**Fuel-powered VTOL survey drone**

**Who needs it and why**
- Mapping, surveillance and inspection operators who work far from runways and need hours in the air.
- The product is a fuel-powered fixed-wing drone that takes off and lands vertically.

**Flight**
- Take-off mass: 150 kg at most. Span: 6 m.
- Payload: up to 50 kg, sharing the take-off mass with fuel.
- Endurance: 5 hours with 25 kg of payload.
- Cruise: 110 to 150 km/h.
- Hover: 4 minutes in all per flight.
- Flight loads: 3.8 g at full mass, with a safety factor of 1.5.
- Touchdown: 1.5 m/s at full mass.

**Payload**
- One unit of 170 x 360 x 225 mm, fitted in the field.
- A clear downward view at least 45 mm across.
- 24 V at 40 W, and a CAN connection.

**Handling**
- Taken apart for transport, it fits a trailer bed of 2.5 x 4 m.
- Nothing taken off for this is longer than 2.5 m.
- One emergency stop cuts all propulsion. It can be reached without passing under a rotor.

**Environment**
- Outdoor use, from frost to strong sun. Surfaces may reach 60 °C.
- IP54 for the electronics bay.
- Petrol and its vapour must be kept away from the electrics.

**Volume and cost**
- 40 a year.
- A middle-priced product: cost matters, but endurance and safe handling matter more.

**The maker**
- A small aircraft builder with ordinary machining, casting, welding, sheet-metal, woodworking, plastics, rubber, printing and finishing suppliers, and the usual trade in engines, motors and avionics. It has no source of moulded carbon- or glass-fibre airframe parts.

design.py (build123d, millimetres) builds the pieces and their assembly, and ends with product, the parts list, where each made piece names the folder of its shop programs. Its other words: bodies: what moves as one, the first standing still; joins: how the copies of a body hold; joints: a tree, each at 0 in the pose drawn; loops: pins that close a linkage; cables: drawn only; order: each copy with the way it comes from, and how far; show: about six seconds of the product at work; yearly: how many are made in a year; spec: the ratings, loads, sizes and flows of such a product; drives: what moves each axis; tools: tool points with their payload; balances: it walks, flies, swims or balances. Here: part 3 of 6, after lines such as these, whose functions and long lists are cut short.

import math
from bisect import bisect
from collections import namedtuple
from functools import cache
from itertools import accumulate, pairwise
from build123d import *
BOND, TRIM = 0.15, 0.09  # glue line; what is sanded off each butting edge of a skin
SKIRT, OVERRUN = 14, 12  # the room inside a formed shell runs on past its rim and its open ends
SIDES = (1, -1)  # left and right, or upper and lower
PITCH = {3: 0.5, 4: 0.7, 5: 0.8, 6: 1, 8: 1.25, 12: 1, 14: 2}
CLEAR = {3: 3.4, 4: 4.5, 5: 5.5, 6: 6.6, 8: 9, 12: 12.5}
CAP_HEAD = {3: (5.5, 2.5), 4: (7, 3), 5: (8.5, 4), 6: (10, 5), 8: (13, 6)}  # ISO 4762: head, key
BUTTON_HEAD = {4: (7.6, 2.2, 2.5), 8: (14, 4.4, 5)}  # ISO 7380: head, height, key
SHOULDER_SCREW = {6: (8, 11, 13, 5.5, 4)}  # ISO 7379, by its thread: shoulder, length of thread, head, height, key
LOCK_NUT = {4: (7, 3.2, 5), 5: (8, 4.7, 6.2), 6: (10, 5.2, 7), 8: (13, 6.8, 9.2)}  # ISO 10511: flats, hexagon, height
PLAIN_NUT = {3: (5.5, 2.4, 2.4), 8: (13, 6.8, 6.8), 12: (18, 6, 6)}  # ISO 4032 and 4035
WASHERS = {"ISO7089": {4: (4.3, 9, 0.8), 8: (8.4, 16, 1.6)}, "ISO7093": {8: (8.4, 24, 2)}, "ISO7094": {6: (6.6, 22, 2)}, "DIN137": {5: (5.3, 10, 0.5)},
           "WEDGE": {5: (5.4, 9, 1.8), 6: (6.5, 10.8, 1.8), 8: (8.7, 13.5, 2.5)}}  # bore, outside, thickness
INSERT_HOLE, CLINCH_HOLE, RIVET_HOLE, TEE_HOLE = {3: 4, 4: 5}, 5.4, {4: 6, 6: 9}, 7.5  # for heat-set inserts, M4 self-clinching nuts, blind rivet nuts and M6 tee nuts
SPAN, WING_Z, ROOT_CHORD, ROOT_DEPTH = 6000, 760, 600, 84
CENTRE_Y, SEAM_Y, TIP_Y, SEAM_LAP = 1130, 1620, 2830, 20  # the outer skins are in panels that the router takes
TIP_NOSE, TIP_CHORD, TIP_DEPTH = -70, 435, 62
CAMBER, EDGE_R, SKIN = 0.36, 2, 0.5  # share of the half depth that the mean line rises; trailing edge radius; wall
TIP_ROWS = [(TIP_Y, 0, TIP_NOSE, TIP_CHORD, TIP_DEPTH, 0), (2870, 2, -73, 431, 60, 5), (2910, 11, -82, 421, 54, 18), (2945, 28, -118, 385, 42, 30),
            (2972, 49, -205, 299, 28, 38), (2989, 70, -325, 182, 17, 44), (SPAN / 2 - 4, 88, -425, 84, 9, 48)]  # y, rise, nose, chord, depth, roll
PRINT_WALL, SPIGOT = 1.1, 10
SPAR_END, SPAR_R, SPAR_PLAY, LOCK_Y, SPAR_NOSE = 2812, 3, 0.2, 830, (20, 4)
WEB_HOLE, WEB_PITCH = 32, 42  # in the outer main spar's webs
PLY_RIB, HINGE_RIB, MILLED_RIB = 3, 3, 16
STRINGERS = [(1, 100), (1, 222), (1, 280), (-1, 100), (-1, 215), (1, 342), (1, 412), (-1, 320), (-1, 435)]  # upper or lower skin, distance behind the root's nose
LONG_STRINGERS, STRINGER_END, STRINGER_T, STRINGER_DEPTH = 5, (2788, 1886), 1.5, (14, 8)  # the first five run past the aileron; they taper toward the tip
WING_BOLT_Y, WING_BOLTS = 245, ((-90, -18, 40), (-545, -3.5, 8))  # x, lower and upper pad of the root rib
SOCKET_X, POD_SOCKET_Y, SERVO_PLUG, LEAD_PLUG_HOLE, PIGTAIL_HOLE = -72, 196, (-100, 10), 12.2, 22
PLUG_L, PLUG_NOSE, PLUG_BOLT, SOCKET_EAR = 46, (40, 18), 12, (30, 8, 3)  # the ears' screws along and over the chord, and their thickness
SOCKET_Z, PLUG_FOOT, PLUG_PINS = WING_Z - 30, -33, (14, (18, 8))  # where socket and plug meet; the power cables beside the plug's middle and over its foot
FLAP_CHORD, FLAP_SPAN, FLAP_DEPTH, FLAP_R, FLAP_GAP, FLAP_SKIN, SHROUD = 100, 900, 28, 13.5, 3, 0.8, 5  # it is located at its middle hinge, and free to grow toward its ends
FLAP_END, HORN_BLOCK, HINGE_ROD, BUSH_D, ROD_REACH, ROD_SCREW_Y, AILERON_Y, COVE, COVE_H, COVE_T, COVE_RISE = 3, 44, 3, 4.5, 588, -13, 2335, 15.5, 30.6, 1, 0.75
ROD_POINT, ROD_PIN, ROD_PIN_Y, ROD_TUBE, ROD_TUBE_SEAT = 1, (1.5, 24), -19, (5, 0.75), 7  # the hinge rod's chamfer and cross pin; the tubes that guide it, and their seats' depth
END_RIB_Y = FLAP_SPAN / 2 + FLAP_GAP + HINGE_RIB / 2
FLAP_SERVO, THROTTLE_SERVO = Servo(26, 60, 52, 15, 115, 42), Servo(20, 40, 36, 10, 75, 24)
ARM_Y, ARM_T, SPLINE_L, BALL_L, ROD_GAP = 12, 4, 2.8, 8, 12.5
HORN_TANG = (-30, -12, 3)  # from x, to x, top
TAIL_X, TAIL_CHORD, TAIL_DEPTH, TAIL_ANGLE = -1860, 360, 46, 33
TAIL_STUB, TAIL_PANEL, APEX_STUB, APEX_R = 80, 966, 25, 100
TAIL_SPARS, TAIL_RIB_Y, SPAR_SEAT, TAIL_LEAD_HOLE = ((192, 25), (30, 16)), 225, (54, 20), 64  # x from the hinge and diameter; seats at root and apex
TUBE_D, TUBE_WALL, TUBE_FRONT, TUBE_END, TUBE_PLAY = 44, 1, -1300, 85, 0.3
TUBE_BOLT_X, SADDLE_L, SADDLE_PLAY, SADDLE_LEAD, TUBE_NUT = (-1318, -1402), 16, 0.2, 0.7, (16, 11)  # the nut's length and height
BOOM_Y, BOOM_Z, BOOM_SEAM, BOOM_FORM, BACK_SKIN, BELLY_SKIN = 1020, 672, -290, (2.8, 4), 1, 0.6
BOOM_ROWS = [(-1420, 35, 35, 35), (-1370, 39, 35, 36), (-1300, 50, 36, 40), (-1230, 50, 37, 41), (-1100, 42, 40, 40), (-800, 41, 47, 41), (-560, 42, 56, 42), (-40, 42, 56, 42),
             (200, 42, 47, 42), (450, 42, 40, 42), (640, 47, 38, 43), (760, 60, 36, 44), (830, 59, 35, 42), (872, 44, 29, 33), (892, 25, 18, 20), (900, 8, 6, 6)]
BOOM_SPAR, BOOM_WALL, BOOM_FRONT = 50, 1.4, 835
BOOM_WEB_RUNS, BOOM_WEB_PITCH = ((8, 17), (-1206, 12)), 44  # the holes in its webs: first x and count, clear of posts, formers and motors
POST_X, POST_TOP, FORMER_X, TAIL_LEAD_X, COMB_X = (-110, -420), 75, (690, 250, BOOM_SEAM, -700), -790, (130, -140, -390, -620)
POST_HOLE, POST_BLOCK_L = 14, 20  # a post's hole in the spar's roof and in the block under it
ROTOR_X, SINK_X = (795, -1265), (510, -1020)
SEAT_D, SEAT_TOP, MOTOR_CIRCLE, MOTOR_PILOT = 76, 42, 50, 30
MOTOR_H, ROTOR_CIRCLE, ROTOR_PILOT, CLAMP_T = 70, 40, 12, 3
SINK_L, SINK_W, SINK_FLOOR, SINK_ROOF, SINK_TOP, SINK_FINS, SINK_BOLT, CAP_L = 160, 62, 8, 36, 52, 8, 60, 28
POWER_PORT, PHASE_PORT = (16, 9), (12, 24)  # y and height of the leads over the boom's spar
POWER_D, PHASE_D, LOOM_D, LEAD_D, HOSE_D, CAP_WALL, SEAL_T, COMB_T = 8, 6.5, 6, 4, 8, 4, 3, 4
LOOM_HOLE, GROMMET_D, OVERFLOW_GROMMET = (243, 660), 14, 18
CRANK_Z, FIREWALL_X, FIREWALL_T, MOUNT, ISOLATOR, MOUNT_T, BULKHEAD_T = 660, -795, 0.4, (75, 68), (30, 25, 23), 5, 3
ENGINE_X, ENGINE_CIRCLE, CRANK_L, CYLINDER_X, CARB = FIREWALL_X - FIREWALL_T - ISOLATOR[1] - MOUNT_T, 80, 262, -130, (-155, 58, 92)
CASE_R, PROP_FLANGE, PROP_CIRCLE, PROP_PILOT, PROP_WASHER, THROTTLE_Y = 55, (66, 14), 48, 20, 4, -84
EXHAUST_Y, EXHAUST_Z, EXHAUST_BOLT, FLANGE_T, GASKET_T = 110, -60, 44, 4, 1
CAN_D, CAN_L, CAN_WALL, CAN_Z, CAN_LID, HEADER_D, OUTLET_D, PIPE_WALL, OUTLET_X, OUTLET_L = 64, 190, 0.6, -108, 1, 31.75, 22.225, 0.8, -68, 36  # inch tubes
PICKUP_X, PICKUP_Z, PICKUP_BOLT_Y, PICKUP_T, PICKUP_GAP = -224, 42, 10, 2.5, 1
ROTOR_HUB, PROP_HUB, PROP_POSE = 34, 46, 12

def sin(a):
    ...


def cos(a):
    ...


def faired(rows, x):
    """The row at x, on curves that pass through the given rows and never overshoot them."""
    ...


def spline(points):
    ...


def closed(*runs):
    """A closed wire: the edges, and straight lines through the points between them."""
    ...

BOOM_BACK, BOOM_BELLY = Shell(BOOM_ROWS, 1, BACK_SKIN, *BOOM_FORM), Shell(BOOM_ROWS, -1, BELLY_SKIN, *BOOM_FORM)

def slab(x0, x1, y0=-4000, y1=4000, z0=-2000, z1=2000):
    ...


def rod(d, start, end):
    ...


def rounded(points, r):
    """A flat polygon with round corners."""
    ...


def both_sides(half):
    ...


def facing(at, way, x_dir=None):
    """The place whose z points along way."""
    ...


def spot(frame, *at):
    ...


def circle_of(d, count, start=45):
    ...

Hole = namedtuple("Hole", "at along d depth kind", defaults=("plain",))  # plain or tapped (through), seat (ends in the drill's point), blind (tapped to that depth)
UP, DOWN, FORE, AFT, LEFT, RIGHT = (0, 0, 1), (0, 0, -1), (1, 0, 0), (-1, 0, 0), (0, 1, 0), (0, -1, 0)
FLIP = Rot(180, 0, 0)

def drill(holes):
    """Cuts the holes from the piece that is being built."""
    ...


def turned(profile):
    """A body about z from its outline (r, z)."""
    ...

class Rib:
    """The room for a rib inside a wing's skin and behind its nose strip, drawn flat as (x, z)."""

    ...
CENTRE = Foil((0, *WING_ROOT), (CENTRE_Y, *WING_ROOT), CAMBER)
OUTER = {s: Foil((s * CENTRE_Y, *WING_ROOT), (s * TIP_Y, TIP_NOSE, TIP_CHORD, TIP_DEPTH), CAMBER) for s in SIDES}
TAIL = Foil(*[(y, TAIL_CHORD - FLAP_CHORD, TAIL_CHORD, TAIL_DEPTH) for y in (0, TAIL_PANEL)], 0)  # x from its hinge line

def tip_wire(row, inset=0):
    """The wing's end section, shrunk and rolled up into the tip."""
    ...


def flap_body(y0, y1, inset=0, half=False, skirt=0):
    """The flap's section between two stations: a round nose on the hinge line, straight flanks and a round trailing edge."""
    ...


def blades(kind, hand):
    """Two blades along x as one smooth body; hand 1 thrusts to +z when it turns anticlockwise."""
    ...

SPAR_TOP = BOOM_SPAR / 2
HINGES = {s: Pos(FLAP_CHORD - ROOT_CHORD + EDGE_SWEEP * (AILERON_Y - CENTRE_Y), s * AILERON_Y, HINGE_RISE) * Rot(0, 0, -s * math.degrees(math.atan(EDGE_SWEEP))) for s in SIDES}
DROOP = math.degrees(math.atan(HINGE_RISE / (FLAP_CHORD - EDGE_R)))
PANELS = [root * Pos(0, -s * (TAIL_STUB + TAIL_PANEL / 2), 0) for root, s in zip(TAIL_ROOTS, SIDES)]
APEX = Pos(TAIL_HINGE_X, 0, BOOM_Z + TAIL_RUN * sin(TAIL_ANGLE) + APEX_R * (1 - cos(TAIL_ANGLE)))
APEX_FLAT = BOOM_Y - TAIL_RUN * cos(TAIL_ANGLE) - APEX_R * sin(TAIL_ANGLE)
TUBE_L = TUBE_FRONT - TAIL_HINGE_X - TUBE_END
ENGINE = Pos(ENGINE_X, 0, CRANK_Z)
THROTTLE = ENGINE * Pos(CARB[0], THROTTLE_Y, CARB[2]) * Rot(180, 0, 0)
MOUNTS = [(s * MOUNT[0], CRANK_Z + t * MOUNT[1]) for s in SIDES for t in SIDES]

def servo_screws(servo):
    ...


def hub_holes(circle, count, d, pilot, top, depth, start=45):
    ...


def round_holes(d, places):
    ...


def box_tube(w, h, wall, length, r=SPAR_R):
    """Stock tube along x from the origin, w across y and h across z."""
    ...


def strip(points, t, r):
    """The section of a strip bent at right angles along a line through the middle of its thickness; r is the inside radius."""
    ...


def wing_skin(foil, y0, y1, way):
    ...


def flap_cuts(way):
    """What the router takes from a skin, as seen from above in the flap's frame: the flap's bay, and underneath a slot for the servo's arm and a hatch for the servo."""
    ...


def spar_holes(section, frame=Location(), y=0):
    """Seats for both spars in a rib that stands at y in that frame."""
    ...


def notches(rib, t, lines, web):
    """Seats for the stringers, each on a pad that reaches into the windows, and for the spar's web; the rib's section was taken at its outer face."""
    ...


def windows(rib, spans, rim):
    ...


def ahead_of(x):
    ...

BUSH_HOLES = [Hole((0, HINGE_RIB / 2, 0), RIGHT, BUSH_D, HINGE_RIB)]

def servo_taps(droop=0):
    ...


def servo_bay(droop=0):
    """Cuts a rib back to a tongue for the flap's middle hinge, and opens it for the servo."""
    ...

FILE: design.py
def make_aileron_rib(y, spans, rim=9):
    """Carries the hinge rod; it stands square to the hinge line"""
    rib = Rib(OUTER[1], y + HINGE_RIB / 2, HINGES[1])
    with BuildPart() as part:
        with BuildSketch(Plane.XZ):
            add(rib.face)
            windows(rib, spans, rim)
            notches(rib, HINGE_RIB, STRINGERS if y < 0 else STRINGERS[:LONG_STRINGERS], y < 0)
            spar_holes("outer", HINGES[1], y)
            if not y:
                servo_bay(DROOP)
        extrude(amount=HINGE_RIB / 2, both=True)
        drill(BUSH_HOLES + ([] if y else servo_taps(DROOP)))
    return part.part


def make_inner_hinge_rib():
    return make_aileron_rib(-END_RIB_Y, [(12, 62), (112, 268), (316, 395)])


def make_aileron_servo_rib():
    return make_aileron_rib(0, [(178, 243), (292, 352)], 6)


def make_outer_hinge_rib():
    return make_aileron_rib(END_RIB_Y, [(60, 218), (276, 312)])


def pad(x, z, way, length=30):
    """A flat in a milled rib's edge, for a bolt's head or a post."""
    with Locations((x, z + way * 15)):
        RectangleRounded(length, 30, 4, mode=Mode.SUBTRACT)


def milled_rib(front, back, trusses):
    rib = Rib(CENTRE, 0)
    add(rib.face)
    with Locations(((front + back) / 2, 0)):
        Rectangle(front - back, 200, mode=Mode.INTERSECT)
    spar_holes("centre")
    for x0, x1, count in [(-203, -347, 3), *trusses]:
        add(rib.truss(x0, x1, count, 3.5), mode=Mode.SUBTRACT)


ROOT_RIB_HOLES = [Hole((x, 0, top), DOWN, CLEAR[8], top - low) for x, low, top in WING_BOLTS]
POST_PAD = BOOM_Z + POST_TOP - WING_Z
BOOM_RIB_HOLES = [hole for x in POST_X for hole in (Hole((x, 0, POST_PAD), UP, 12, 3.5, "seat"), Hole((x, 0, POST_PAD), UP, 8, 21, "blind"))]


def make_root_rib():
    """Takes the wing's load to the pod's lugs"""
    with BuildPart() as part:
        with BuildSketch(Plane.XZ):
            milled_rib(WING_BOLTS[0][0] + 10, WING_BOLTS[1][0] - 10, [(-383, -492, 2)])
            round_holes(18, [(-114, z) for z in (0, 30)])
            for x, low, top in WING_BOLTS:
                pad(x, low, -1)
                pad(x, top, 1)
        extrude(amount=MILLED_RIB / 2, both=True)
        drill(ROOT_RIB_HOLES)
    return part.part


def make_boom_rib():
    """Takes a boom's load into both spars, and its pitching moment into the main spar's box"""
    with BuildPart() as part:
        with BuildSketch(Plane.XZ):
            milled_rib(SOCKET_X - PLUG_L / 2 - 2, POST_X[1] - 10, [])
            round_holes(18, [(-113, 32), (-396, 12)])
            pad(POST_X[0] + 6, POST_PAD, -1, 40)
            pad(POST_X[1], POST_PAD, -1)
        extrude(amount=MILLED_RIB / 2, both=True)
        drill(BOOM_RIB_HOLES)
    return part.part


def make_left_tip():
    rows = [(y, *faired(TIP_ROWS, y)) for y in (TIP_Y + (TIP_ROWS[-1][0] - TIP_Y) * sin(a) for a in range(0, 76, 5))] + TIP_ROWS[-1:]
    with BuildPart() as part:
        add(Solid.make_loft([tip_wire(row) for row in rows]))
        extrude(Face(OUTER[1].wire(TIP_Y + 1, SKIN + BOND, True)), amount=SPIGOT + 1, dir=RIGHT)
        add(Solid.make_loft([tip_wire(row, PRINT_WALL) for row in [(TIP_Y + 2, *rows[0][1:]), *rows[1:12]]]), mode=Mode.SUBTRACT)
        add(OUTER[1].body(TIP_Y - SPIGOT - 1, TIP_Y - 0.5, SKIN + PRINT_WALL + 0.4, True) & slab(TIP_NOSE - TIP_CHORD + 40, 0), mode=Mode.SUBTRACT)
        drill([Hole((TIP_NOSE - x, TIP_Y - 2, 9), LEFT, 24, 6) for x in (70, 130, 190)])  # for the powder
        add(HINGES[1] * rod(HINGE_ROD + 2, (0, END_RIB_Y, 0), (0, ROD_REACH + 20, 0)), mode=Mode.SUBTRACT)  # the hinge rod is drawn out this way
    return part.part


def make_right_tip():
    with BuildPart() as part:
        mirror(make_left_tip(), about=Plane.XZ)
    return part.part


# ---------------------------------------------------------------- flaps

SHELL_L, ROD_INSERT_Z, FLAP_SPIGOT = FLAP_SPAN / 2 - FLAP_END - HORN_BLOCK / 2, -11, 8
ROD_TUBE_L = SHELL_L - 2 * (FLAP_SPIGOT - ROD_TUBE_SEAT + BOND)
HORN_PIN_HOLES = [Hole((0, ROD_PIN_Y, FLAP_R), DOWN, ROD_PIN[0], 2 * FLAP_R)]


def flap_room():
    return flap_body(-SHELL_L / 2 - OVERRUN, SHELL_L / 2 + OVERRUN, FLAP_SKIN, True, SKIRT)


def make_flap_shell():
    with BuildPart() as part:
        add(flap_body(TRIM - SHELL_L / 2, SHELL_L / 2 - TRIM, half=True))
        split(bisect_by=Plane.XY.offset(TRIM))
        add(flap_room(), mode=Mode.SUBTRACT)
    return part.part


def flap_plug(y0, y1):
    """The spigot inside the shells."""
    add(flap_body(y0, y1, FLAP_SKIN + BOND) & slab(20 - FLAP_CHORD, FLAP_R))


def flap_bores(y0, y1, runs):
    """Each run of the rod's bore goes from a funnel, which faces a bush, to the seat of a guide tube."""
    r, seat = HINGE_ROD / 2 + 0.1, ROD_TUBE[0] / 2 + BOND
    for start, end in runs:
        length = abs(end - start)
        profile = [(0, 0), (r + 0.6, 0), (r, 0.6), (r, length - ROD_TUBE_SEAT), (seat, length - ROD_TUBE_SEAT), (seat, length), (0, length)]
        add(facing((0, start, 0), (0, end - start, 0)) * turned(profile), mode=Mode.SUBTRACT)
    extrude(Plane.XZ.offset(-y1) * rounded([(-35, -6), (-68, -2.2), (-68, 2.2), (-35, 6)], 1.5), amount=y1 - y0, dir=RIGHT, mode=Mode.SUBTRACT)


def make_flap_end():
    with BuildPart() as part:
        add(flap_body(0, FLAP_END))
        flap_plug(-FLAP_SPIGOT, 1)
        flap_bores(-FLAP_SPIGOT - 1, 1, [(FLAP_END, -FLAP_SPIGOT)])
    return part.part


def make_horn_block():
    half, gap = HORN_BLOCK / 2, HINGE_RIB / 2 + 0.5
    with BuildPart() as part:
        add(flap_body(-half, half))
        flap_plug(-half - FLAP_SPIGOT, half + FLAP_SPIGOT)
        flap_bores(-40, 40, [(s * gap, s * (half + FLAP_SPIGOT)) for s in SIDES])
        for y0, y1 in ((-40, ARM_Y - 3), (ARM_Y + ARM_T + 3, 40)):
            add(flap_body(y0, y1, FLAP_SKIN + 2) & slab(-32, -12), mode=Mode.SUBTRACT)
        add([rod(d, (0, ROD_SCREW_Y, -FLAP_R), (0, ROD_SCREW_Y, z)) for d, z in ((6, ROD_INSERT_Z), (INSERT_HOLE[3], ROD_INSERT_Z + 5), (CLEAR[3], 0))], mode=Mode.SUBTRACT)
        add(slab(-9, 20, -gap, gap), mode=Mode.SUBTRACT)
        drill(HORN_PIN_HOLES)
        add(slab(HORN_TANG[0] - BOND, HORN_TANG[1] + BOND, ARM_Y - BOND, ARM_Y + ARM_T + BOND, -20, HORN_TANG[2]), mode=Mode.SUBTRACT)
    return part.part


HORN_TAPS = [Hole((0, ARM_T, -FLAP_SERVO.arm), RIGHT, 3, ARM_T, "tapped")]


def make_horn():
    (x0, x1, top), eye = HORN_TANG, -FLAP_SERVO.arm
    with BuildPart() as part:
        with BuildSketch(Plane.XZ):
            add(rounded([(x0, top), (x0, -16), (-5, eye - 6), (4.5, eye - 6), (4.5, eye + 4), (x1, -16), (x1, top)], 2.5))
        extrude(amount=-ARM_T)
        drill(HORN_TAPS)
    return part.part


HINGE_ROD_L = ROD_REACH + END_RIB_Y + HINGE_RIB + 0.5 + ROD_POINT
ROD_MIDDLE = ROD_REACH - HINGE_ROD_L / 2
ROD_HOLES = [Hole((0, s * ROD_PIN_Y - ROD_MIDDLE, HINGE_ROD / 2), DOWN, ROD_PIN[0], HINGE_ROD) for s in SIDES]  # one for a left flap, one for a right
COVE_L = END_RIB_Y - HINGE_RIB - 2 * BOND


def make_hinge_rod():
    """A spring pin locks it in its flap, and a set screw takes up the bore's play. Its end stands out of the wing's tip or the tail's socket, where it is gripped to take the flap off."""
    with BuildPart() as part:
        Cylinder(HINGE_ROD / 2, HINGE_ROD_L, rotation=(90, 0, 0))
        chamfer(part.edges().filter_by(GeomType.CIRCLE), ROD_POINT)
        drill(ROD_HOLES)
    return part.part


def make_rod_tube():
    """Leads the hinge rod's point through the hollow flap; it is of the shells' plastic, and grows with them."""
    return make_round_tube(*ROD_TUBE, ROD_TUBE_L)


def make_cove_web():
    """Joins the upper and the lower skin ahead of a flap, and shuts the bay."""
    with BuildPart() as part:
        Box(COVE_T, COVE_L, COVE_H)
    return part.part


# ---------------------------------------------------------------- tail

def make_tail_skin(way):
    with BuildPart() as part:
        add(wing_skin(TAIL, -TAIL_PANEL / 2, TAIL_PANEL / 2, way))
        extrude(flap_cuts(way), amount=60, both=True, mode=Mode.SUBTRACT)
    return part.part


def make_tail_upper_skin():
    return make_tail_skin(1)


def make_tail_lower_skin():
    return make_tail_skin(-1)


TAIL_SPAR_L, TAIL_SPAR_WALL = TAIL_PANEL + sum(SPAR_SEAT), 0.8


def make_round_tube(d, wall, length):
    """Along y, about its middle."""
    with BuildPart() as part:
        with BuildSketch(Plane.XZ):
            Circle(d / 2)
            Circle(d / 2 - wall, mode=Mode.SUBTRACT)
        extrude(amount=length / 2, both=True)
    return part.part


def make_tail_main_spar():
    return make_round_tube(TAIL_SPARS[0][1], TAIL_SPAR_WALL, TAIL_SPAR_L)


def make_tail_rear_spar():
    return make_round_tube(TAIL_SPARS[1][1], TAIL_SPAR_WALL, TAIL_SPAR_L)


def make_panel_rib(kind):
    rib = Rib(TAIL, 0)
    with BuildPart() as part:
        with BuildSketch(Plane.XZ):
            add(rib.face)
            if kind == "servo":
                servo_bay()
            elif kind == "plain":
                ahead_of(COVE + COVE_T + BOND)
            for x, d in TAIL_SPARS:
                round_holes(d + 2 * BOND, [(x, 0)])
            windows(rib, [(46, 84)] if kind == "servo" else [(46, 105), (114, 171)], 7)
        extrude(amount=(PLY_RIB if kind == "plain" else HINGE_RIB) / 2, both=True)
        drill({"plain": [], "hinge": BUSH_HOLES, "servo": BUSH_HOLES + servo_taps()}[kind])
    return part.part


def make_tail_rib():
    return make_panel_rib("plain")


def make_tail_hinge_rib():
    return make_panel_rib("hinge")


def make_tail_servo_rib():
    return make_panel_rib("servo")


def spar_webs(body, t):
    """Adds a web of the section's full depth in the line of each spar."""
    add([body & slab(x - t / 2, x + t / 2) for x, _ in TAIL_SPARS])


def panel_plug(frame, seat):
    """Closes a printed stub at the frame's y = 0: a spigot for the panel's skins at +y, a cup for each spar, and holes for the servo's lead and the powder."""
    add(frame * TAIL.body(-3, SPIGOT, SKIN + BOND, True).cut(TAIL.body(-1, SPIGOT + 1, SKIN + BOND + PRINT_WALL, True) & slab(40 - FLAP_CHORD, TAIL_CHORD)))
    add([frame * rod(d + 7, (x, -seat - 2.5, 0), (x, SPIGOT, 0)) for x, d in TAIL_SPARS])
    add([frame * rod(d + 2 * BOND, (x, -seat - 0.5, 0), (x, SPIGOT + 1, 0)) for x, d in TAIL_SPARS], mode=Mode.SUBTRACT)
    add([frame * rod(d, (x, -4, 0), (x, 4, 0)) for x, d in ((TAIL_LEAD_HOLE, 16), (-20, 12), (228, 12))], mode=Mode.SUBTRACT)


def make_tail_socket():
    """Sleeve on the tail tube, and the panel's root: the spars' cups stand on the sleeve, and 40 N m stresses the main one to 17 MPa."""
    nose, edge, r = TAIL_CHORD - FLAP_CHORD, -FLAP_CHORD, TUBE_D / 2 + 3
    axis = facing((0, 0, 0), FORE)
    with BuildPart() as part:
        add(axis * turned([(0, edge - 3), (5, edge - 3), (r - 9, 0), (r - 2, TUBE_END - 30), (r, TUBE_END + 10), (r, nose + 2), (r - 2, nose + 10), (0, nose + 10)]))
        add(TAIL.body(0, TAIL_STUB))
        add(TAIL.body(r + 1, TAIL_STUB + 1, PRINT_WALL, True), mode=Mode.SUBTRACT)
        spar_webs(TAIL.body(r, TAIL_STUB - 2, PRINT_WALL / 2, True), 3)
        panel_plug(Pos(0, TAIL_STUB, 0), SPAR_SEAT[0])
        add(axis * turned([(0, edge + 30), (6, edge + 30), (r - 11.5, 0), (r - 5, TUBE_END - 30), (r - 5, TUBE_END), (TUBE_D / 2 + BOND, TUBE_END), (TUBE_D / 2 + BOND, nose + 9.4),
                           (TUBE_D / 2 + 0.7, nose + 10), (0, nose + 10)]), mode=Mode.SUBTRACT)
        add(rod(16, (TAIL_LEAD_HOLE, 0, 0), (TAIL_LEAD_HOLE, r + 3, 0)), mode=Mode.SUBTRACT)  # the servo's lead
        add(rod(HINGE_ROD + 2, (0, -r, 0), (0, TAIL_STUB + SPIGOT, 0)), mode=Mode.SUBTRACT)  # the hinge rod
    return part.part


def apex_body(inset, past):
    """Over both bends, from panel to panel."""
    section = Face(TAIL.wire(APEX_FLAT, inset, bool(inset)))
    bend = Axis((0, APEX_FLAT, -APEX_R), AFT)
    left = [Solid.revolve(section, TAIL_ANGLE, bend), Solid.extrude(section.rotate(bend, TAIL_ANGLE), Vector(0, cos(TAIL_ANGLE), -sin(TAIL_ANGLE)) * (APEX_STUB + past))]
    return Solid.extrude(section, (0, -2 * APEX_FLAT, 0)).fuse(*left, *[half.mirror(Plane.XZ) for half in left])


def make_tail_apex():
    with BuildPart() as part:
        add(apex_body(0, 0))
        add(apex_body(PRINT_WALL, 1), mode=Mode.SUBTRACT)
        add(TAIL.body(-1, 1, PRINT_WALL / 2, True))  # a web
        spar_webs(apex_body(PRINT_WALL / 2, -2), 2)
        for panel, turn in zip(PANELS, (0, 180)):
            panel_plug(APEX.inverse() * panel * Rot(turn, 0, 0) * Pos(0, -TAIL_PANEL / 2, 0), SPAR_SEAT[1])
    return part.part


TUBE_HOLES = [Hole((0, TUBE_L / 2 - (TUBE_FRONT - x), -TUBE_D / 2), UP, CLEAR[6], 4) for x in TUBE_BOLT_X]
TUBE_ROOM = TUBE_D / 2 - TUBE_WALL - BOND
TUBE_NUT_TAPS = [Hole((0, 0, TUBE_NUT[1] - TUBE_ROOM), DOWN, 6, TUBE_NUT[1], "tapped")]


def make_tail_tube():
    with BuildPart() as part:
        add(make_round_tube(TUBE_D, TUBE_WALL, TUBE_L))
        drill(TUBE_HOLES)
    return part.part


def make_tube_nut():
    """Bonded into the tail tube's floor. Its bolt draws the tube down into a saddle with 6 kN, through metal all the way; the tail's ultimate 225 N m a side pull with 2.7"""
    with BuildPart() as part:
        with BuildSketch(Plane.XZ):
            Circle(TUBE_ROOM)
            with Locations((0, -TUBE_ROOM)):
                Rectangle(0.6 * TUBE_D, 2 * TUBE_NUT[1], mode=Mode.INTERSECT)
        extrude(amount=TUBE_NUT[0] / 2, both=True)
        drill(TUBE_NUT_TAPS)
    return part.part


def make_tube_bung():
    """Holds the plug of the servo's lead in the tail tube's mouth, where the boom's lead is put on by hand"""
    with BuildPart() as part:
        with BuildSketch():
            Circle(TUBE_ROOM)
            Circle(LEAD_PLUG_HOLE / 2, mode=Mode.SUBTRACT)
        extrude(amount=PLY_RIB)
    return part.part


# ---------------------------------------------------------------- booms

BOOM_BACK_X = BOOM_ROWS[0][0]
SINK_BOLTS = [x + s * SINK_BOLT for x in SINK_X for s in SIDES]
SPAR_SCREWS = [(x, 0) for x in SINK_BOLTS + [SOCKET_X + s * PLUG_BOLT for s in SIDES]] + [(row + x, y) for row in ROTOR_X for x, y in circle_of(MOTOR_CIRCLE, 4)]  # their heads pass the belly and the spar's floor
TUBE_BOLTS = [Hole((x, 0, -SPAR_TOP), UP, CLEAR[6], 4) for x in TUBE_BOLT_X]

BOOM_SPAR_HOLES = (
    [Hole((x, y, s * SPAR_TOP), (0, 0, -s), d, 6) for x, y in SPAR_SCREWS for s, d in zip(SIDES, (CLEAR[5], 9))] + TUBE_BOLTS
    + [hole for x in POST_X for hole in (Hole((x, 0, SPAR_TOP), DOWN, POST_HOLE, 8), Hole((x, 0, -SPAR_TOP), UP, CLEAR[8], 6))] + [Hole((TAIL_LEAD_X, 0, SPAR_TOP), DOWN, GROMMET_D, 8)]
    + [Hole((x + k * BOOM_WEB_PITCH, BOOM_SPAR / 2, 0), RIGHT, WEB_HOLE, BOOM_SPAR) for x, count in BOOM_WEB_RUNS for k in range(count)])


def make_boom_spar():
    with BuildPart() as part:
        add(Pos(BOOM_BACK_X, 0, 0) * box_tube(BOOM_SPAR, BOOM_SPAR, BOOM_WALL, BOOM_FRONT - BOOM_BACK_X))
        drill(BOOM_SPAR_HOLES)
    return part.part


BELLY_HOLES = [Hole((x, 0, -48), UP, d, 22) for d, places in ((22, POST_X), (14, TUBE_BOLT_X)) for x in places] + [Hole((x, y, -48), UP, 10, 16) for x, y in SPAR_SCREWS]
COVER_HOLES = [[Hole((SOCKET_X, 0, 60), DOWN, PLUG_L + 4, 20), Hole((POST_X[0], 0, 60), DOWN, 20, 12)], [Hole((POST_X[1], 0, 60), DOWN, 20, 12)]]


def make_boom_belly():
    with BuildPart() as part:
        add(BOOM_BELLY.skin())
        drill(BELLY_HOLES)
    return part.part


def boom_cuts(row):
    """What the router takes from a boom's back, for a motor's seat and a controller."""
    with BuildSketch() as cuts:
        with Locations((ROTOR_X[row], 0)):
            Circle(SEAT_D / 2 + 0.7)
        with Locations((SINK_X[row], 0)):
            RectangleRounded(SINK_L + 2 * CAP_L + 1.4, SINK_W + 1.4, 4)
    return cuts.sketch


def make_boom_cover(row):
    with BuildPart() as part:
        add(BOOM_BACK.skin())
        split(bisect_by=Plane.YZ.offset(BOOM_SEAM + SIDES[row] * TRIM), keep=(Keep.TOP, Keep.BOTTOM)[row])
        extrude(boom_cuts(row), amount=80, mode=Mode.SUBTRACT)
        drill(COVER_HOLES[row])
    return part.part


def make_boom_front_cover():
    return make_boom_cover(0)


def make_boom_rear_cover():
    return make_boom_cover(1)


def boom_face(x0, x1, gap):
    """The section that fits inside a boom's skins from x0 to x1, as (y, z)."""
    halves = []
    for form in (BOOM_BACK, BOOM_BELLY):
        side = [min((form.fit((x, 0, 0), (0, cos(a), form.way * sin(a)), gap) for x in (x0, x1)), key=lambda p: math.hypot(p.Y, p.Z)) for a in range(0, 91, 10)]
        halves.append([(p.Y, p.Z) for p in side] + [(-p.Y, p.Z) for p in side[-2::-1]])
    return Face(closed(spline(halves[0]), spline([halves[0][-1], *halves[1][-2:0:-1], halves[0][0]])))


def make_former(k):
    """Open on top, for the leads"""
    with BuildPart() as part:
        with BuildSketch(Plane.YZ):
            add(boom_face(FORMER_X[k] - PLY_RIB / 2, FORMER_X[k] + PLY_RIB / 2, BOND))
            RectangleRounded(BOOM_SPAR + 2 * BOND, BOOM_SPAR + 2 * BOND, SPAR_R, mode=Mode.SUBTRACT)
            with Locations((0, BOOM_SPAR - 5)):
                Rectangle(42, BOOM_SPAR, mode=Mode.SUBTRACT)
        extrude(amount=PLY_RIB / 2, both=True)
    return part.part


def make_first_former():
    return make_former(0)


def make_second_former():
    return make_former(1)


def make_third_former():
    return make_former(2)


def make_fourth_former():
    return make_former(3)


def cone_ring(x, r):
    return Wire([Edge.make_three_point_arc(*[(x, r * cos(a), r * sin(a)) for a in (start, start + 90, start + 180)]) for start in (0, 180)])


def make_boom_cone():
    """Closes the skins, and leads the tail tube toward its saddles; it is hollow, and carries no load."""
    with BuildPart() as part:
        end = Plane.YZ * boom_face(BOOM_BACK_X, BOOM_BACK_X, -BELLY_SKIN)
        add(Solid.make_loft([end.outer_wire(), cone_ring(-45, TUBE_D / 2 + 1.6)], ruled=True))
        room = Pos(-2, 0, 0) * (Plane.YZ * boom_face(BOOM_BACK_X, BOOM_BACK_X, 2))
        add(Solid.make_loft([room.outer_wire(), cone_ring(-45, TUBE_D / 2 - 1)], ruled=True), mode=Mode.SUBTRACT)
        extrude(Plane.YZ * boom_face(BOOM_BACK_X, BOOM_BACK_X + SPIGOT, 0.3), amount=SPIGOT, dir=FORE)
        with BuildSketch(Plane.YZ):
            RectangleRounded(BOOM_SPAR + 2 * BOND, BOOM_SPAR + 2 * BOND, SPAR_R)
        extrude(amount=SPIGOT, mode=Mode.SUBTRACT)
        add(facing((0, 0, 0), AFT) * turned([(0, 0), (TUBE_D / 2 + TUBE_PLAY, 0), (TUBE_D / 2 + TUBE_PLAY, 44.4), (TUBE_D / 2 + 0.8, 45), (0, 45)]), mode=Mode.SUBTRACT)
    return part.part


SADDLE_W = BOOM_SPAR - 2 * BOOM_WALL - 2 * BOND
SADDLE_HOLES = [Hole((0, 0, -SADDLE_W / 2), UP, CLEAR[6], 4)]


def make_tail_saddle():
    """Two are bonded into a boom's spar with the tail tube in them, so that they are in line. The tube lies on the bore's floor, and enters from -y"""
    with BuildPart() as part:
        with BuildSketch(Plane.XZ):
            RectangleRounded(SADDLE_W, SADDLE_W, SPAR_R - 1)
            with Locations((0, SADDLE_PLAY / 2)):
                Circle((TUBE_D + SADDLE_PLAY) / 2, mode=Mode.SUBTRACT)
        extrude(amount=SADDLE_L / 2, both=True)
        chamfer(part.faces().sort_by(Axis.Y)[0].inner_wires()[0].edges(), SADDLE_LEAD)
        drill(SADDLE_HOLES)
    return part.part


POST_FLANGE, POST_BORE = (14, 3), 8.5
POST_UPPER = [(5.5, POST_TOP + 3), (5.95, POST_TOP + 2.5), (5.95, POST_TOP), (9, POST_TOP), (9, SPAR_TOP + POST_FLANGE[1]), (POST_FLANGE[0], SPAR_TOP + POST_FLANGE[1])]
POST_LOWER = [(6.4, BOOM_WALL - SPAR_TOP), (6.9, BOOM_WALL - SPAR_TOP + 0.5), (6.9, SPAR_TOP + 0.1), (POST_FLANGE[0], SPAR_TOP + 0.1)]


def make_boom_post():
    """Keeps the boom's bolt from crushing the spar, and locates in the wing's rib"""
    with BuildPart() as part:
        add(turned([(POST_BORE / 2, POST_UPPER[0][1]), *POST_UPPER, *POST_LOWER[::-1], (POST_BORE / 2, POST_LOWER[0][1])]))
    return part.part


POST_BLOCK_HOLES = [Hole((0, 0, SADDLE_W / 2), DOWN, POST_HOLE, SADDLE_W)]


def make_post_block():
    """A hardpoint, bonded into a boom's spar round a post, whose load it takes into the spar's webs"""
    with BuildPart() as part:
        with BuildSketch(Plane.XZ):
            RectangleRounded(SADDLE_W, SADDLE_W, SPAR_R - 1)
        extrude(amount=POST_BLOCK_L / 2, both=True)
        drill(POST_BLOCK_HOLES)
    return part.part


SEAT_HOLES = [Hole((x, y, SEAT_TOP), DOWN, d, SEAT_TOP - SPAR_TOP) for d, circle, start in ((CLEAR[5], MOTOR_CIRCLE, 45), (18, 53, 0)) for x, y in circle_of(circle, 4, start)]  # for screws, and to lighten it


def make_motor_seat():
    """Lies on the boom's spar, and the motor's screws pass through both; the motor's pilot sits in its bore."""
    r = SEAT_D / 2
    with BuildPart() as part:
        add(turned([(MOTOR_PILOT / 2, SPAR_TOP), (r - 0.5, SPAR_TOP), (r, SPAR_TOP + 0.5), (r, SEAT_TOP - 0.5), (r - 0.5, SEAT_TOP), (MOTOR_PILOT / 2, SEAT_TOP)]))
        drill(SEAT_HOLES)
    return part.part


SINK_WALL = 1.6
SINK_TAPS = [Hole((s * SINK_BOLT, 0, 0), UP, 5, SINK_FLOOR + 2, "tapped") for s in SIDES]


def sink_section():
    """The controller's finned case, as (y, z) over the boom's spar."""
    half = SINK_W / 2 - SINK_WALL
    with BuildSketch() as section:
        Rectangle(SINK_W, SINK_ROOF + 3, align=(Align.CENTER, Align.MIN))
        for k in range(SINK_FINS):
            y = (k / (SINK_FINS - 1) - 0.5) * (SINK_W - SINK_WALL)
            with Locations((y, SINK_ROOF)):
                Rectangle(SINK_WALL, round(SINK_TOP - SINK_ROOF - 8 * (y / half) ** 2), align=(Align.CENTER, Align.MIN))
        add(rounded(both_sides([(6, SINK_FLOOR), (8, SINK_WALL), (half, SINK_WALL), (half, SINK_ROOF)]), 1), mode=Mode.SUBTRACT)
    return section.face()


def make_heat_sink():
    with BuildPart() as part:
        extrude(Plane.YZ * sink_section(), amount=SINK_L / 2, both=True)
        drill(SINK_TAPS)
    return part.part


def make_sink_cap(ports):
    """Rounds off one end of the heat sink."""
    with BuildPart() as part:
        with BuildSketch(Plane.XZ):
            Polygon((0, 0), (CAP_L, 0), (CAP_L, 30), (10, SINK_TOP - 7), (0, SINK_TOP - 7), align=None)
        extrude(amount=SINK_W / 2, both=True)
        fillet([e for e in part.edges() if e.center().X > 1 and e.center().Z > 1], 5)
        extrude(Plane.YZ * rounded(both_sides([(SINK_W / 2 - SINK_WALL - BOND, z) for z in (SINK_FLOOR + 1, SINK_ROOF - BOND)]), 1), amount=4, dir=AFT)
        add(slab(-5, CAP_L - CAP_WALL, 4.5 - SINK_W / 2, SINK_W / 2 - 4.5, 2, 30), mode=Mode.SUBTRACT)
        with BuildSketch(Plane.XZ):  # it is hollow under its roof
            Polygon((2, 2), (CAP_L - CAP_WALL, 2), (CAP_L - CAP_WALL, 30), (9, SINK_TOP - 9.5), (2, SINK_TOP - 9.5), align=None)
        extrude(amount=SINK_W / 2 - 2.5, both=True, mode=Mode.SUBTRACT)
        drill([Hole((CAP_L, y, z), AFT, d, 6) for y, z, d in ports])
    return part.part


POWER_LEADS = [(k * POWER_PORT[0], POWER_PORT[1], POWER_D if k else LEAD_D) for k in (-1, 0, 1)]
MOTOR_LEADS = [(k * PHASE_PORT[0], PHASE_PORT[1], PHASE_D) for k in (-1, 0, 1)] + [(0, PHASE_PORT[1] - 8, 3)]


def make_lead_cap():
    return make_sink_cap([(y, z, d + 1) for y, z, d in POWER_LEADS])


def make_phase_cap():
    return make_sink_cap([(y, z, d + 1) for y, z, d in MOTOR_LEADS])


def make_lead_grip(leads, width, z0, z1, t):
    """Rubber sheet, 0.5 tight on each lead"""
    with BuildPart() as part:
        with BuildSketch(Plane.YZ):
            with Locations((0, (z0 + z1) / 2)):
                RectangleRounded(width, z1 - z0, 3)
            for y, z, d in leads:
                round_holes(d - 0.5, [(y, z)])
        extrude(amount=-t)
    return part.part


def make_lead_grommet():
    """Grips and seals the motor's leads behind the phase cap's wall."""
    return make_lead_grip(MOTOR_LEADS, 3 * PHASE_PORT[0] + 4, PHASE_PORT[1] - 12.5, PHASE_PORT[1] + 5.5, SEAL_T)


def make_power_grommet():
    """Likewise the supply's, behind the lead cap's."""
    return make_lead_grip(POWER_LEADS, 2 * POWER_PORT[0] + 16, 2.5, 2 * POWER_PORT[1], SEAL_T)


def make_cable_comb():
    """Stands on the boom's spar, and keeps the power cables off it and 3 clear of the posts."""
    return make_lead_grip(POWER_LEADS, 2 * POWER_PORT[0] + 14, 0, POWER_PORT[1] + 7, COMB_T)


ROTOR_HOLES = hub_holes(ROTOR_CIRCLE, 4, CLEAR[5], ROTOR_PILOT + 0.2, ROTOR_HUB / 2, ROTOR_HUB)
PROP_HOLES = hub_holes(PROP_CIRCLE, 6, CLEAR[6], PROP_PILOT, PROP_HUB / 2, PROP_HUB, 0)


def make_airscrew(kind, hand, hub, holes):
    with BuildPart() as part:
        add(blades(kind, hand))
        add([slab(-100, 100, -100, 100, s * hub / 2, s * hub) for s in SIDES], mode=Mode.SUBTRACT)
        drill(holes)
    return part.part


def make_anticlockwise_rotor():
    return make_airscrew("rotor", 1, ROTOR_HUB, ROTOR_HOLES)


def make_clockwise_rotor():
    return make_airscrew("rotor", -1, ROTOR_HUB, ROTOR_HOLES)


def make_propeller():
    return make_airscrew("propeller", 1, PROP_HUB, PROP_HOLES)


def make_hub_plate(circle, count, d, t, start):
    with BuildPart() as part:
        with BuildSketch():
            Circle(circle / 2 + 9)
            Circle(8, mode=Mode.SUBTRACT)
            round_holes(CLEAR[d], circle_of(circle, count, start))
        extrude(amount=t)
    return part.part


def make_rotor_clamp():
    return make_hub_plate(ROTOR_CIRCLE, 4, 5, CLAMP_T, 45)


def make_propeller_clamp():
    return make_hub_plate(PROP_CIRCLE, 6, 6, PROP_WASHER, 0)


# ---------------------------------------------------------------- engine installation

def make_engine_plate():
    with BuildPart() as part:
        with BuildSketch(Plane.YZ):
            Circle(CASE_R)
            for s in SIDES:
                SlotCenterPoint((0, 0), (s * MOUNT[0], MOUNT[1]), ISOLATOR[0] + 2)
            Circle(26, mode=Mode.SUBTRACT)
            round_holes(CLEAR[8], [(y, z - CRANK_Z) for y, z in MOUNTS] + circle_of(ENGINE_CIRCLE, 4, 0))
        extrude(amount=MOUNT_T)
    return part.part


def make_port_plate(bore, t):
    with BuildPart() as part:
        with BuildSketch():
            add(rounded([(-24, 0), (-9, -EXHAUST_BOLT - 10), (9, -EXHAUST_BOLT - 10), (24, 0), (9, EXHAUST_BOLT + 10), (-9, EXHAUST_BOLT + 10)], 8))
            Circle(bore / 2, mode=Mode.SUBTRACT)
            round_holes(CLEAR[6], [(0, s * EXHAUST_BOLT) for s in SIDES])
        extrude(amount=-t)
    return part.part


def make_exhaust_flange():
    return make_port_plate(HEADER_D + 0.2, FLANGE_T)


def make_exhaust_gasket():
    return make_port_plate(HEADER_D - 2 * PIPE_WALL, GASKET_T)


HEADER_L = EXHAUST_Z - 1 - CAN_Z - CAN_D / 2 + 8
CAN_HOLES = [Hole((0, 0, CAN_D / 2), DOWN, 32, 10), Hole((0, OUTLET_X, -CAN_D / 2), UP, 22.5, 10)]


def make_header():
    return make_round_tube(HEADER_D, PIPE_WALL, HEADER_L)


def make_outlet():
    return make_round_tube(OUTLET_D, PIPE_WALL, OUTLET_L)


def make_silencer_can():
    with BuildPart() as part:
        add(make_round_tube(CAN_D, CAN_WALL, CAN_L))
        drill(CAN_HOLES)
    return part.part


def make_silencer_lid():
    with BuildPart() as part:
        Cylinder(CAN_D / 2 - CAN_WALL - 0.1, CAN_LID)
    return part.part


BRACKET_T, BRACKET_L, BRACKET_FOOT = 3, 66, CARB[2] - CASE_R
BRACKET_X = THROTTLE_SERVO.link - THROTTLE_SERVO.back + THROTTLE_SERVO.length / 2
BRACKET_LINE = [(HINGE_RIB / 2 - BRACKET_T / 2, -17), (HINGE_RIB / 2 - BRACKET_T / 2, BRACKET_FOOT - BRACKET_T / 2), (THROTTLE_Y + 18, BRACKET_FOOT - BRACKET_T / 2)]
BRACKET_WINDOW = (THROTTLE_SERVO.length + 0.6, THROTTLE_SERVO.width + 0.6)
BRACKET_SCREWS = [(BRACKET_X + x, THROTTLE_Y + 26) for x in (-24, 10)]
BRACKET_TAPS = [Hole((THROTTLE_SERVO.link + x, HINGE_RIB / 2, z), RIGHT, 3, BRACKET_T, "tapped") for x, z in servo_screws(THROTTLE_SERVO)]


def make_throttle_bracket():
    """In the throttle's frame, whose z points down"""
    with BuildPart() as part:
        extrude(Plane.YZ.offset(BRACKET_X) * strip(BRACKET_LINE, BRACKET_T, BRACKET_T), amount=BRACKET_L / 2, both=True)
        with Locations((BRACKET_X, 0, 0)):
            Box(BRACKET_WINDOW[0], 10, BRACKET_WINDOW[1], mode=Mode.SUBTRACT)
        drill([Hole((x, y, BRACKET_FOOT), DOWN, CLEAR[4], BRACKET_T) for x, y in BRACKET_SCREWS] + BRACKET_TAPS)
    return part.part


# ---------------------------------------------------------------- standard parts

def hexagon(flats, z0, z1, mode=Mode.ADD):
    with BuildSketch() as sketch:
        RegularPolygon(flats / 2, 6, major_radius=False)
    extrude(Pos(0, 0, z0) * sketch.sketch, amount=z1 - z0, dir=UP, mode=mode)


def shank(d, length):
    return [(0, -length), (0.42 * d, -length), (d / 2, 0.1 * d - length), (d / 2, 0)]


@cache
def make_fastener(standard, d, length=0):
    r = d / 2
    with BuildPart() as part:
        if standard == "ISO4762":
            head, key = CAP_HEAD[d]
            add(turned([*shank(d, length), (head / 2, 0), (head / 2, 0.9 * d), (head / 2 - 0.08 * d, d), (0, d)]))
            hexagon(key, 0.45 * d, d, Mode.SUBTRACT)
        elif standard == "ISO7380":
            head, high, key = BUTTON_HEAD[d]
            add(turned([*shank(d, length), (head / 2, 0), (head / 2, 0.15 * high), (0.45 * head, 0.4 * high), (0.22 * head, high), (0, high)]))
            hexagon(key, 0.4 * high, high, Mode.SUBTRACT)
        elif standard == "ISO7379":
            shoulder, thread, head, high, key = SHOULDER_SCREW[d]
            add(turned([*[(r, z - length) for r, z in shank(d, thread)], (shoulder / 2 - 0.02, -length), (shoulder / 2 - 0.02, 0), (head / 2, 0), (head / 2, high), (0, high)]))
            hexagon(key, 0.4 * high, high, Mode.SUBTRACT)
        elif standard == "ISO4026":
            add(turned([*shank(d, length), (0, 0)]))
            hexagon(d / 2, -0.6 * d, 0, Mode.SUBTRACT)
        elif standard == "TEE":  # its prongs are left out
            add(turned([(r, -length), (TEE_HOLE / 2 + 0.03, -length), (TEE_HOLE / 2 + 0.03, 0), (9.5, 0), (9.5, 1.2), (r, 1.2)]))
        elif standard == "ROD":
            add(turned([*shank(d, length), (0, 0)]))
        elif standard in ("INSERT", "RIVNUT"):  # a rivet nut's upset collar is left out
            outside = INSERT_HOLE[d] / 2 if standard == "INSERT" else RIVET_HOLE[d] / 2 + 0.02
            add(turned([(r, 0), (outside, 0), (outside, -length), (r, -length)]))
        elif standard == "CLINCH":
            add(turned([(r, -0.9), (CLINCH_HOLE / 2, -0.9), (CLINCH_HOLE / 2, 0), (3.95, 0), (3.95, 2), (r, 2)]))
        elif standard in WASHERS:
            bore, outside, t = WASHERS[standard][d]
            add(turned([(bore / 2, 0), (outside / 2, 0), (outside / 2, t), (bore / 2, t)]))
        else:
            flats, hexagon_h, high = (LOCK_NUT if standard == "ISO10511" else PLAIN_NUT)[d]
            hexagon(flats, 0, hexagon_h)
            add(rod(0.92 * flats, (0, 0, 0), (0, 0, high)))
            add(rod(d, (0, 0, 0), (0, 0, high)), mode=Mode.SUBTRACT)
    return part.part


def block(length, width, z0, z1, r, at=(0, 0)):
    """Adds a body with round upright edges."""
    with BuildSketch() as sketch:
        with Locations(at):
            RectangleRounded(length, width, r)
    extrude(Pos(0, 0, z0) * sketch.sketch, amount=z1 - z0, dir=UP)


def tapped(holes):
    """The threads of a bought unit."""
    return [{"male": False, "d": h.d, "pitch": PITCH[h.d], "from": list(h.at), "to": list(Vector(h.at) + Vector(h.along) * h.depth)} for h in holes]


def stud(d, start, end):
    return {"male": True, "d": d, "pitch": PITCH[d], "from": list(start), "to": list(end)}


# ---------------------------------------------------------------- bought units: lift

STATOR_TAPS = [Hole((x, y, 0), UP, 5, 10, "blind") for x, y in circle_of(MOTOR_CIRCLE, 4)]
BELL_TAPS = [Hole((x, y, MOTOR_H), DOWN, 5, 10, "blind") for x, y in circle_of(ROTOR_CIRCLE, 4)]
STACK_Z, LEAD_BOSS = 17, 3  # the stack's foot; how far the leads' boss stands out


def make_lift_stator(motor):
    """Base with the phase leads' boss toward +x, and the wound stator of 24 slots."""
    r, top = motor.d / 2, STACK_Z + motor.stack
    with BuildPart() as part:
        add(turned([(0, -5), (MOTOR_PILOT / 2 - 0.6, -5), (MOTOR_PILOT / 2 - 0.03, -4.4), (MOTOR_PILOT / 2 - 0.03, 0), (r - 17, 0), (r - 2, 8), (r - 2, 11), (r - 22, 11), (r - 22, STACK_Z),
                    (r - 8, STACK_Z), (r - 8, top), (18, top), (18, 49), (10.03, 49), (10.03, 30), (14.03, 30), (14.03, 23.9), (0, 23.9)]))
        add(slab(r - 22, r + LEAD_BOSS, -18, 18, 1, 11))
        add([Rot(0, 0, a) * slab(r - 21, r, -1.5, 1.5, STACK_Z, top) for a in range(0, 360, 15)], mode=Mode.SUBTRACT)
        drill(STATOR_TAPS)
    return part.part


def make_lift_bell(motor):
    """The magnet bell with its shaft, cooling windows and the rotor's spigot."""
    r, top = motor.d / 2, STACK_Z + motor.stack
    with BuildPart() as part:
        add(turned([(0, 24), (14, 24), (14, 29.9), (10, 29.9), (10, 49.1), (r - 17, 49.1), (r - 7, top + 2), (r - 7, 12), (r - 1, 12), (r, 13), (r, top + 2), (r - 4, 53), (r - 13, 62), (r - 27, MOTOR_H),
                    (ROTOR_PILOT / 2, MOTOR_H), (ROTOR_PILOT / 2, MOTOR_H + 19), (ROTOR_PILOT / 2 - 1, MOTOR_H + 20), (0, MOTOR_H + 20)]))
        with BuildSketch(Plane.XY.offset(top + 2)):
            with PolarLocations(r - 16, 8):
                SlotOverall(22, 9, rotation=90)
        extrude(amount=MOTOR_H, mode=Mode.SUBTRACT)
        drill(BELL_TAPS)
    return part.part


def make_case(length, width, height, r=4, taps=()):
    """An electronic unit, standing on z = 0."""
    with BuildPart() as part:
        block(length, width, 0, height, r)
        chamfer(part.edges().group_by(Axis.Z)[-1], 1)
        drill(taps)
    return part.part


EAR_HOLES = [Hole((s * SOCKET_EAR[0], PLUG_L / 2 - SOCKET_EAR[2], SOCKET_EAR[1] + WING_Z - SOCKET_Z), LEFT, CLEAR[4], SOCKET_EAR[2]) for s in SIDES]
PLUG_TAPS = [Hole((s * PLUG_BOLT, 0, PLUG_FOOT), UP, 5, 10, "blind") for s in SIDES]


def keyed_nose(d, length, lead=0.1):
    return turned([(0, 0), (d / 2, 0), (d / 2, length - lead), (d / 2 - lead, length), (0, length)]).cut(slab(0.44 * d, d, -d, d, -1, length + 1))


def make_wing_socket():
    """With two ears flush with its side at +y."""
    z, half = EAR_HOLES[0].at[2], PLUG_L / 2
    with BuildPart() as part:
        add(turned([(PLUG_NOSE[0] / 2 + 1.5, 0), (half - 0.1, 0), (half - 0.1, 12), (0, 12), (0, 1.5), (PLUG_NOSE[0] / 2 - 0.1, 1.5)]))
        block(PLUG_L, PLUG_L, 12, 56, 2)
        add(slab(-SOCKET_EAR[0] - 6, SOCKET_EAR[0] + 6, half - SOCKET_EAR[2], half, z - 10, z + 10))
        add(keyed_nose(PLUG_NOSE[0], PLUG_NOSE[1] + 1), mode=Mode.SUBTRACT)
        drill(EAR_HOLES)
    return part.part


def make_wing_plug():
    """Its nose floats on its base, and finds the socket by its chamfer."""
    with BuildPart() as part:
        block(PLUG_L, 44, PLUG_FOOT, -11, 1)
        add(rod(43, (0, 0, -11), (0, 0, 0)))
        add(keyed_nose(PLUG_NOSE[0] + 0.04, PLUG_NOSE[1], 2.5))
        drill(PLUG_TAPS)
    return part.part


def make_lead_socket():
    """For a servo's lead; its mouth is at z = 0. One half of each pair hangs on a slack lead, and is put on by hand before the wing or the tail is pushed home."""
    with BuildPart() as part:
        add(turned([(0, -22), (8, -22), (8, -6), (6, -6), (6, 0), (0, 0)]))
        add(FLIP * keyed_nose(8, 10), mode=Mode.SUBTRACT)
    return part.part


def make_lead_plug():
    with BuildPart() as part:
        add(turned([(0, 22), (8, 22), (8, 6), (6, 6), (6, 0), (0, 0)]))
        add(FLIP * keyed_nose(8.04, 9, 0.8))
    return part.part


def make_spring_pin(d, length):
    """As it sits in its hole; its slit is left out"""
    r, end = d / 2 + 0.02, length / 2
    with BuildPart() as part:
        add(turned([(0.3 * d, -end), (r - 0.15, -end), (r, 0.4 - end), (r, end - 0.4), (r - 0.15, end), (0.3 * d, end)]))
    return part.part


def make_hinge_bush():
    with BuildPart() as part:
        add(ALONG_Y * turned([(r, z * HINGE_RIB / 2) for r, z in ((HINGE_ROD / 2 + 0.03, -1), (BUSH_D / 2 + 0.03, -1), (BUSH_D / 2 + 0.03, 1), (HINGE_ROD / 2 + 0.03, 1))]))
    return part.part


# ---------------------------------------------------------------- bought units: servos and links, with the output along y

ALONG_Y = Rot(-90, 0, 0)
SERVO_TOP, SERVO_FLANGE, EYE_L = 9, HINGE_RIB / 2 + 2.5, 22
OUTPUT_TAPS = [Hole((0, ARM_Y + SPLINE_L, 0), RIGHT, 3, 7, "blind")]
EYE_TAPS = [Hole((EYE_L, 0, 0), AFT, 3, EYE_L - ROD_GAP + 1, "blind")]


def arm_taps(servo):
    return [Hole((0, ARM_Y + ARM_T, -servo.arm), RIGHT, 3, ARM_T, "tapped")]


def spline_25(play=0):
    """The 25-tooth, 6 mm spline of hobby and UAV servos."""
    return ALONG_Y * Pos(0, 0, ARM_Y) * Face(Wire.make_polygon([Vector(cos(k * 7.2), sin(k * 7.2)) * (3 - k % 2 * 0.3 + play) for k in range(50)]))


def make_servo_case(servo):
    middle = servo.length / 2 - servo.back
    with BuildPart() as part:
        for length, y0, y1 in ((servo.length, SERVO_TOP - servo.depth, SERVO_TOP), (servo.length + 18, HINGE_RIB / 2, SERVO_FLANGE)):
            with BuildSketch(Plane.XZ.offset(-y1)):
                with Locations((middle, 0)):
                    RectangleRounded(length, servo.width, 2.5)
            extrude(amount=y1 - y0)
        add(ALONG_Y * turned([(0, 0), (8, 0), (8, ARM_Y - 1.5), (0, ARM_Y - 1.5)]))
        add(ALONG_Y * turned([(0, 0), (5.03, 0), (5.03, 5.05), (3.23, 5.05), (3.23, ARM_Y), (0, ARM_Y)]), mode=Mode.SUBTRACT)
        drill([Hole((x, SERVO_FLANGE, z), RIGHT, 3.2, 3) for x, z in servo_screws(servo)])
    return part.part


def make_servo_output():
    with BuildPart() as part:
        add(ALONG_Y * turned([(0, 0.05), (5, 0.05), (5, 5), (3.2, 5), (3.2, ARM_Y - 1), (4.5, ARM_Y - 1), (4.5, ARM_Y), (0, ARM_Y)]))
        extrude(spline_25(), amount=SPLINE_L, dir=LEFT)
        drill(OUTPUT_TAPS)
    return part.part


def lever(servo):
    with BuildSketch() as outline:
        Circle(6.5)
        Polygon((-6.4, 0), (-4.4, -servo.arm), (4.4, -servo.arm), (6.4, 0), align=None)
        with Locations((0, -servo.arm)):
            Circle(4.5)
    extrude(Plane.XZ.offset(-ARM_Y) * outline.sketch, amount=ARM_T, dir=LEFT)
    drill(arm_taps(servo))


def make_servo_arm(servo):
    with BuildPart() as part:
        lever(servo)
        extrude(spline_25(0.01), amount=SPLINE_L + 0.1, dir=LEFT, mode=Mode.SUBTRACT)
        drill([Hole((0, ARM_Y, 0), LEFT, 3.2, ARM_T)])
    return part.part


def make_link_ball():
    with BuildPart() as part:
        Sphere(3.5, rotation=(90, 0, 0))
        add(rod(4.6, (0, -BALL_L / 2, 0), (0, BALL_L / 2, 0)))
        add(rod(3.1, (0, -BALL_L, 0), (0, BALL_L, 0)), mode=Mode.SUBTRACT)
    return part.part


def make_link_eye():
    with BuildPart() as part:
        add(rod(11, (0, -2.25, 0), (0, 2.25, 0)))
        add(slab(3, 8, -2.25, 2.25, -2.6, 2.6))
        add(rod(6, (7, 0, 0), (EYE_L, 0, 0)))
        Sphere(3.53, rotation=(90, 0, 0), mode=Mode.SUBTRACT)
        drill(EYE_TAPS)
    return part.part


# ---------------------------------------------------------------- bought units: engine

ALONG_AFT = facing((0, 0, 0), AFT)
HEAD_Y, CAP_Y, FUEL_INLET = 172, 190, (CARB[0] + 36, CARB[1], 76)

ENGINE_TAPS = ([Hole((0, y, z), AFT, 8, 17, "blind") for y, z in circle_of(ENGINE_CIRCLE, 4, 0)]
               + [Hole((CYLINDER_X, s * EXHAUST_Y + t * EXHAUST_BOLT, EXHAUST_Z), UP, 6, 14, "blind") for s in SIDES for t in SIDES]
               + [Hole(tuple(spot(ENGINE.inverse() * THROTTLE, x, y, BRACKET_FOOT)), DOWN, 4, 10, "blind") for x, y in BRACKET_SCREWS]
               + [Hole((PICKUP_X, s * PICKUP_BOLT_Y, PICKUP_Z), DOWN, 4, 9, "blind") for s in SIDES])
PICKUP_HEAD = (PROP_FLANGE[1] / 2 - CRANK_L + 1, 9, PICKUP_Z + 10)  # x, diameter, top
CRANK_TAPS = [Hole((x, y, 0), UP, 6, PROP_FLANGE[1], "tapped") for x, y in circle_of(PROP_CIRCLE, 6, 0)]


def make_engine():
    """Flat twin with its generator, carburettors, air filters and plug caps."""
    with BuildPart() as part:
        with BuildSketch(Plane.YZ.offset(-50)):
            RectangleRounded(2 * CASE_R, 2 * CASE_R, 24)
        extrude(amount=-155)
        add(ALONG_AFT * turned([(0, 0), (52, 0), (54, 2), (54, 42), (48, 46), (48, 205), (44, 210), (30, 232), (30, 240), (0, 240)]))
        add(slab(-34, -14, -10, 10, -64, -50))
        block(26, 2 * PICKUP_BOLT_Y + 12, 20, PICKUP_Z, 5, (PICKUP_X + 3, 0))
        add(rod(6, (FUEL_INLET[0] - 20, *FUEL_INLET[1:]), FUEL_INLET))
        add(rod(8, (CARB[0] + 12, -CARB[1], 72), (CARB[0] + 12, CARB[1], 72)))
        block(56, 2 * CARB[1] + 50, 36, 64, 22, (CARB[0], 0))
        for s in SIDES:
            barrel = facing((CYLINDER_X, 0, 0), (0, s, 0), FORE)
            add(barrel * turned([(0, 40), (38, 40), (38, HEAD_Y - 20), (26, HEAD_Y - 8), (11, HEAD_Y - 6), (11, CAP_Y + 8), (8, CAP_Y + 11), (0, CAP_Y + 11)]))
            add(rod(14, (CYLINDER_X, s * CAP_Y, 0), (CYLINDER_X + 30, s * CAP_Y, 0)))
            fins = [rounded([(x * (46 + min(k, 5) * 2), y * 52) for x, y in ((1, 1), (-1, 1), (-1, -1), (1, -1))], 22) for k in range(12)]
            add([Solid.extrude(barrel * Pos(0, 0, 66 + 7.5 * k) * fin, (0, s * 2.4, 0)) for k, fin in enumerate(fins)])
            add([barrel * slab(-54 + abs(k) * 2, 54 - abs(k) * 2, 9 * k - 1.3, 9 * k + 1.3, 149, HEAD_Y - k * k // 2) for k in range(-4, 5)])
            block(44, 2 * EXHAUST_BOLT + 18, EXHAUST_Z, -30, 9, (CYLINDER_X, s * EXHAUST_Y))
            add(Pos(CARB[0], s * CARB[1], 0) * turned([(0, 60), (20, 60), (22, 78), (22, 106), (18, 110), (18, 118), (36, 120), (36, 126), (34, 127), (34, 152), (36, 153), (35, 159), (26, 165), (0, 168)]))
            add(rod(HEADER_D - 2 * PIPE_WALL, (CYLINDER_X, s * EXHAUST_Y, EXHAUST_Z), (CYLINDER_X, s * EXHAUST_Y, -25)), mode=Mode.SUBTRACT)
        add(ALONG_AFT * turned([(0, 169.9), (24.03, 169.9), (24.03, 190.1), (16.03, 190.1), (16.03, 241), (0, 241)]), mode=Mode.SUBTRACT)
        add(rod(6.1, (CARB[0], -100, CARB[2]), (CARB[0], 100, CARB[2])), mode=Mode.SUBTRACT)
        drill(ENGINE_TAPS)
    return part.part


def make_crankshaft():
    """Its end, with the propeller's flange at z = 0; the ignition's magnet is let into the flange's rim."""
    with BuildPart() as part:
        add(turned([(0, -30), (PROP_PILOT / 2 - 1, -30), (PROP_PILOT / 2 - 0.1, -29), (PROP_PILOT / 2 - 0.1, 0), (PROP_FLANGE[0] / 2, 0), (PROP_FLANGE[0] / 2, PROP_FLANGE[1]), (18, PROP_FLANGE[1]), (16, 18),
                    (16, CRANK_L - 190), (24, CRANK_L - 190), (24, CRANK_L - 170), (0, CRANK_L - 170)]))
        drill(CRANK_TAPS)
    return part.part
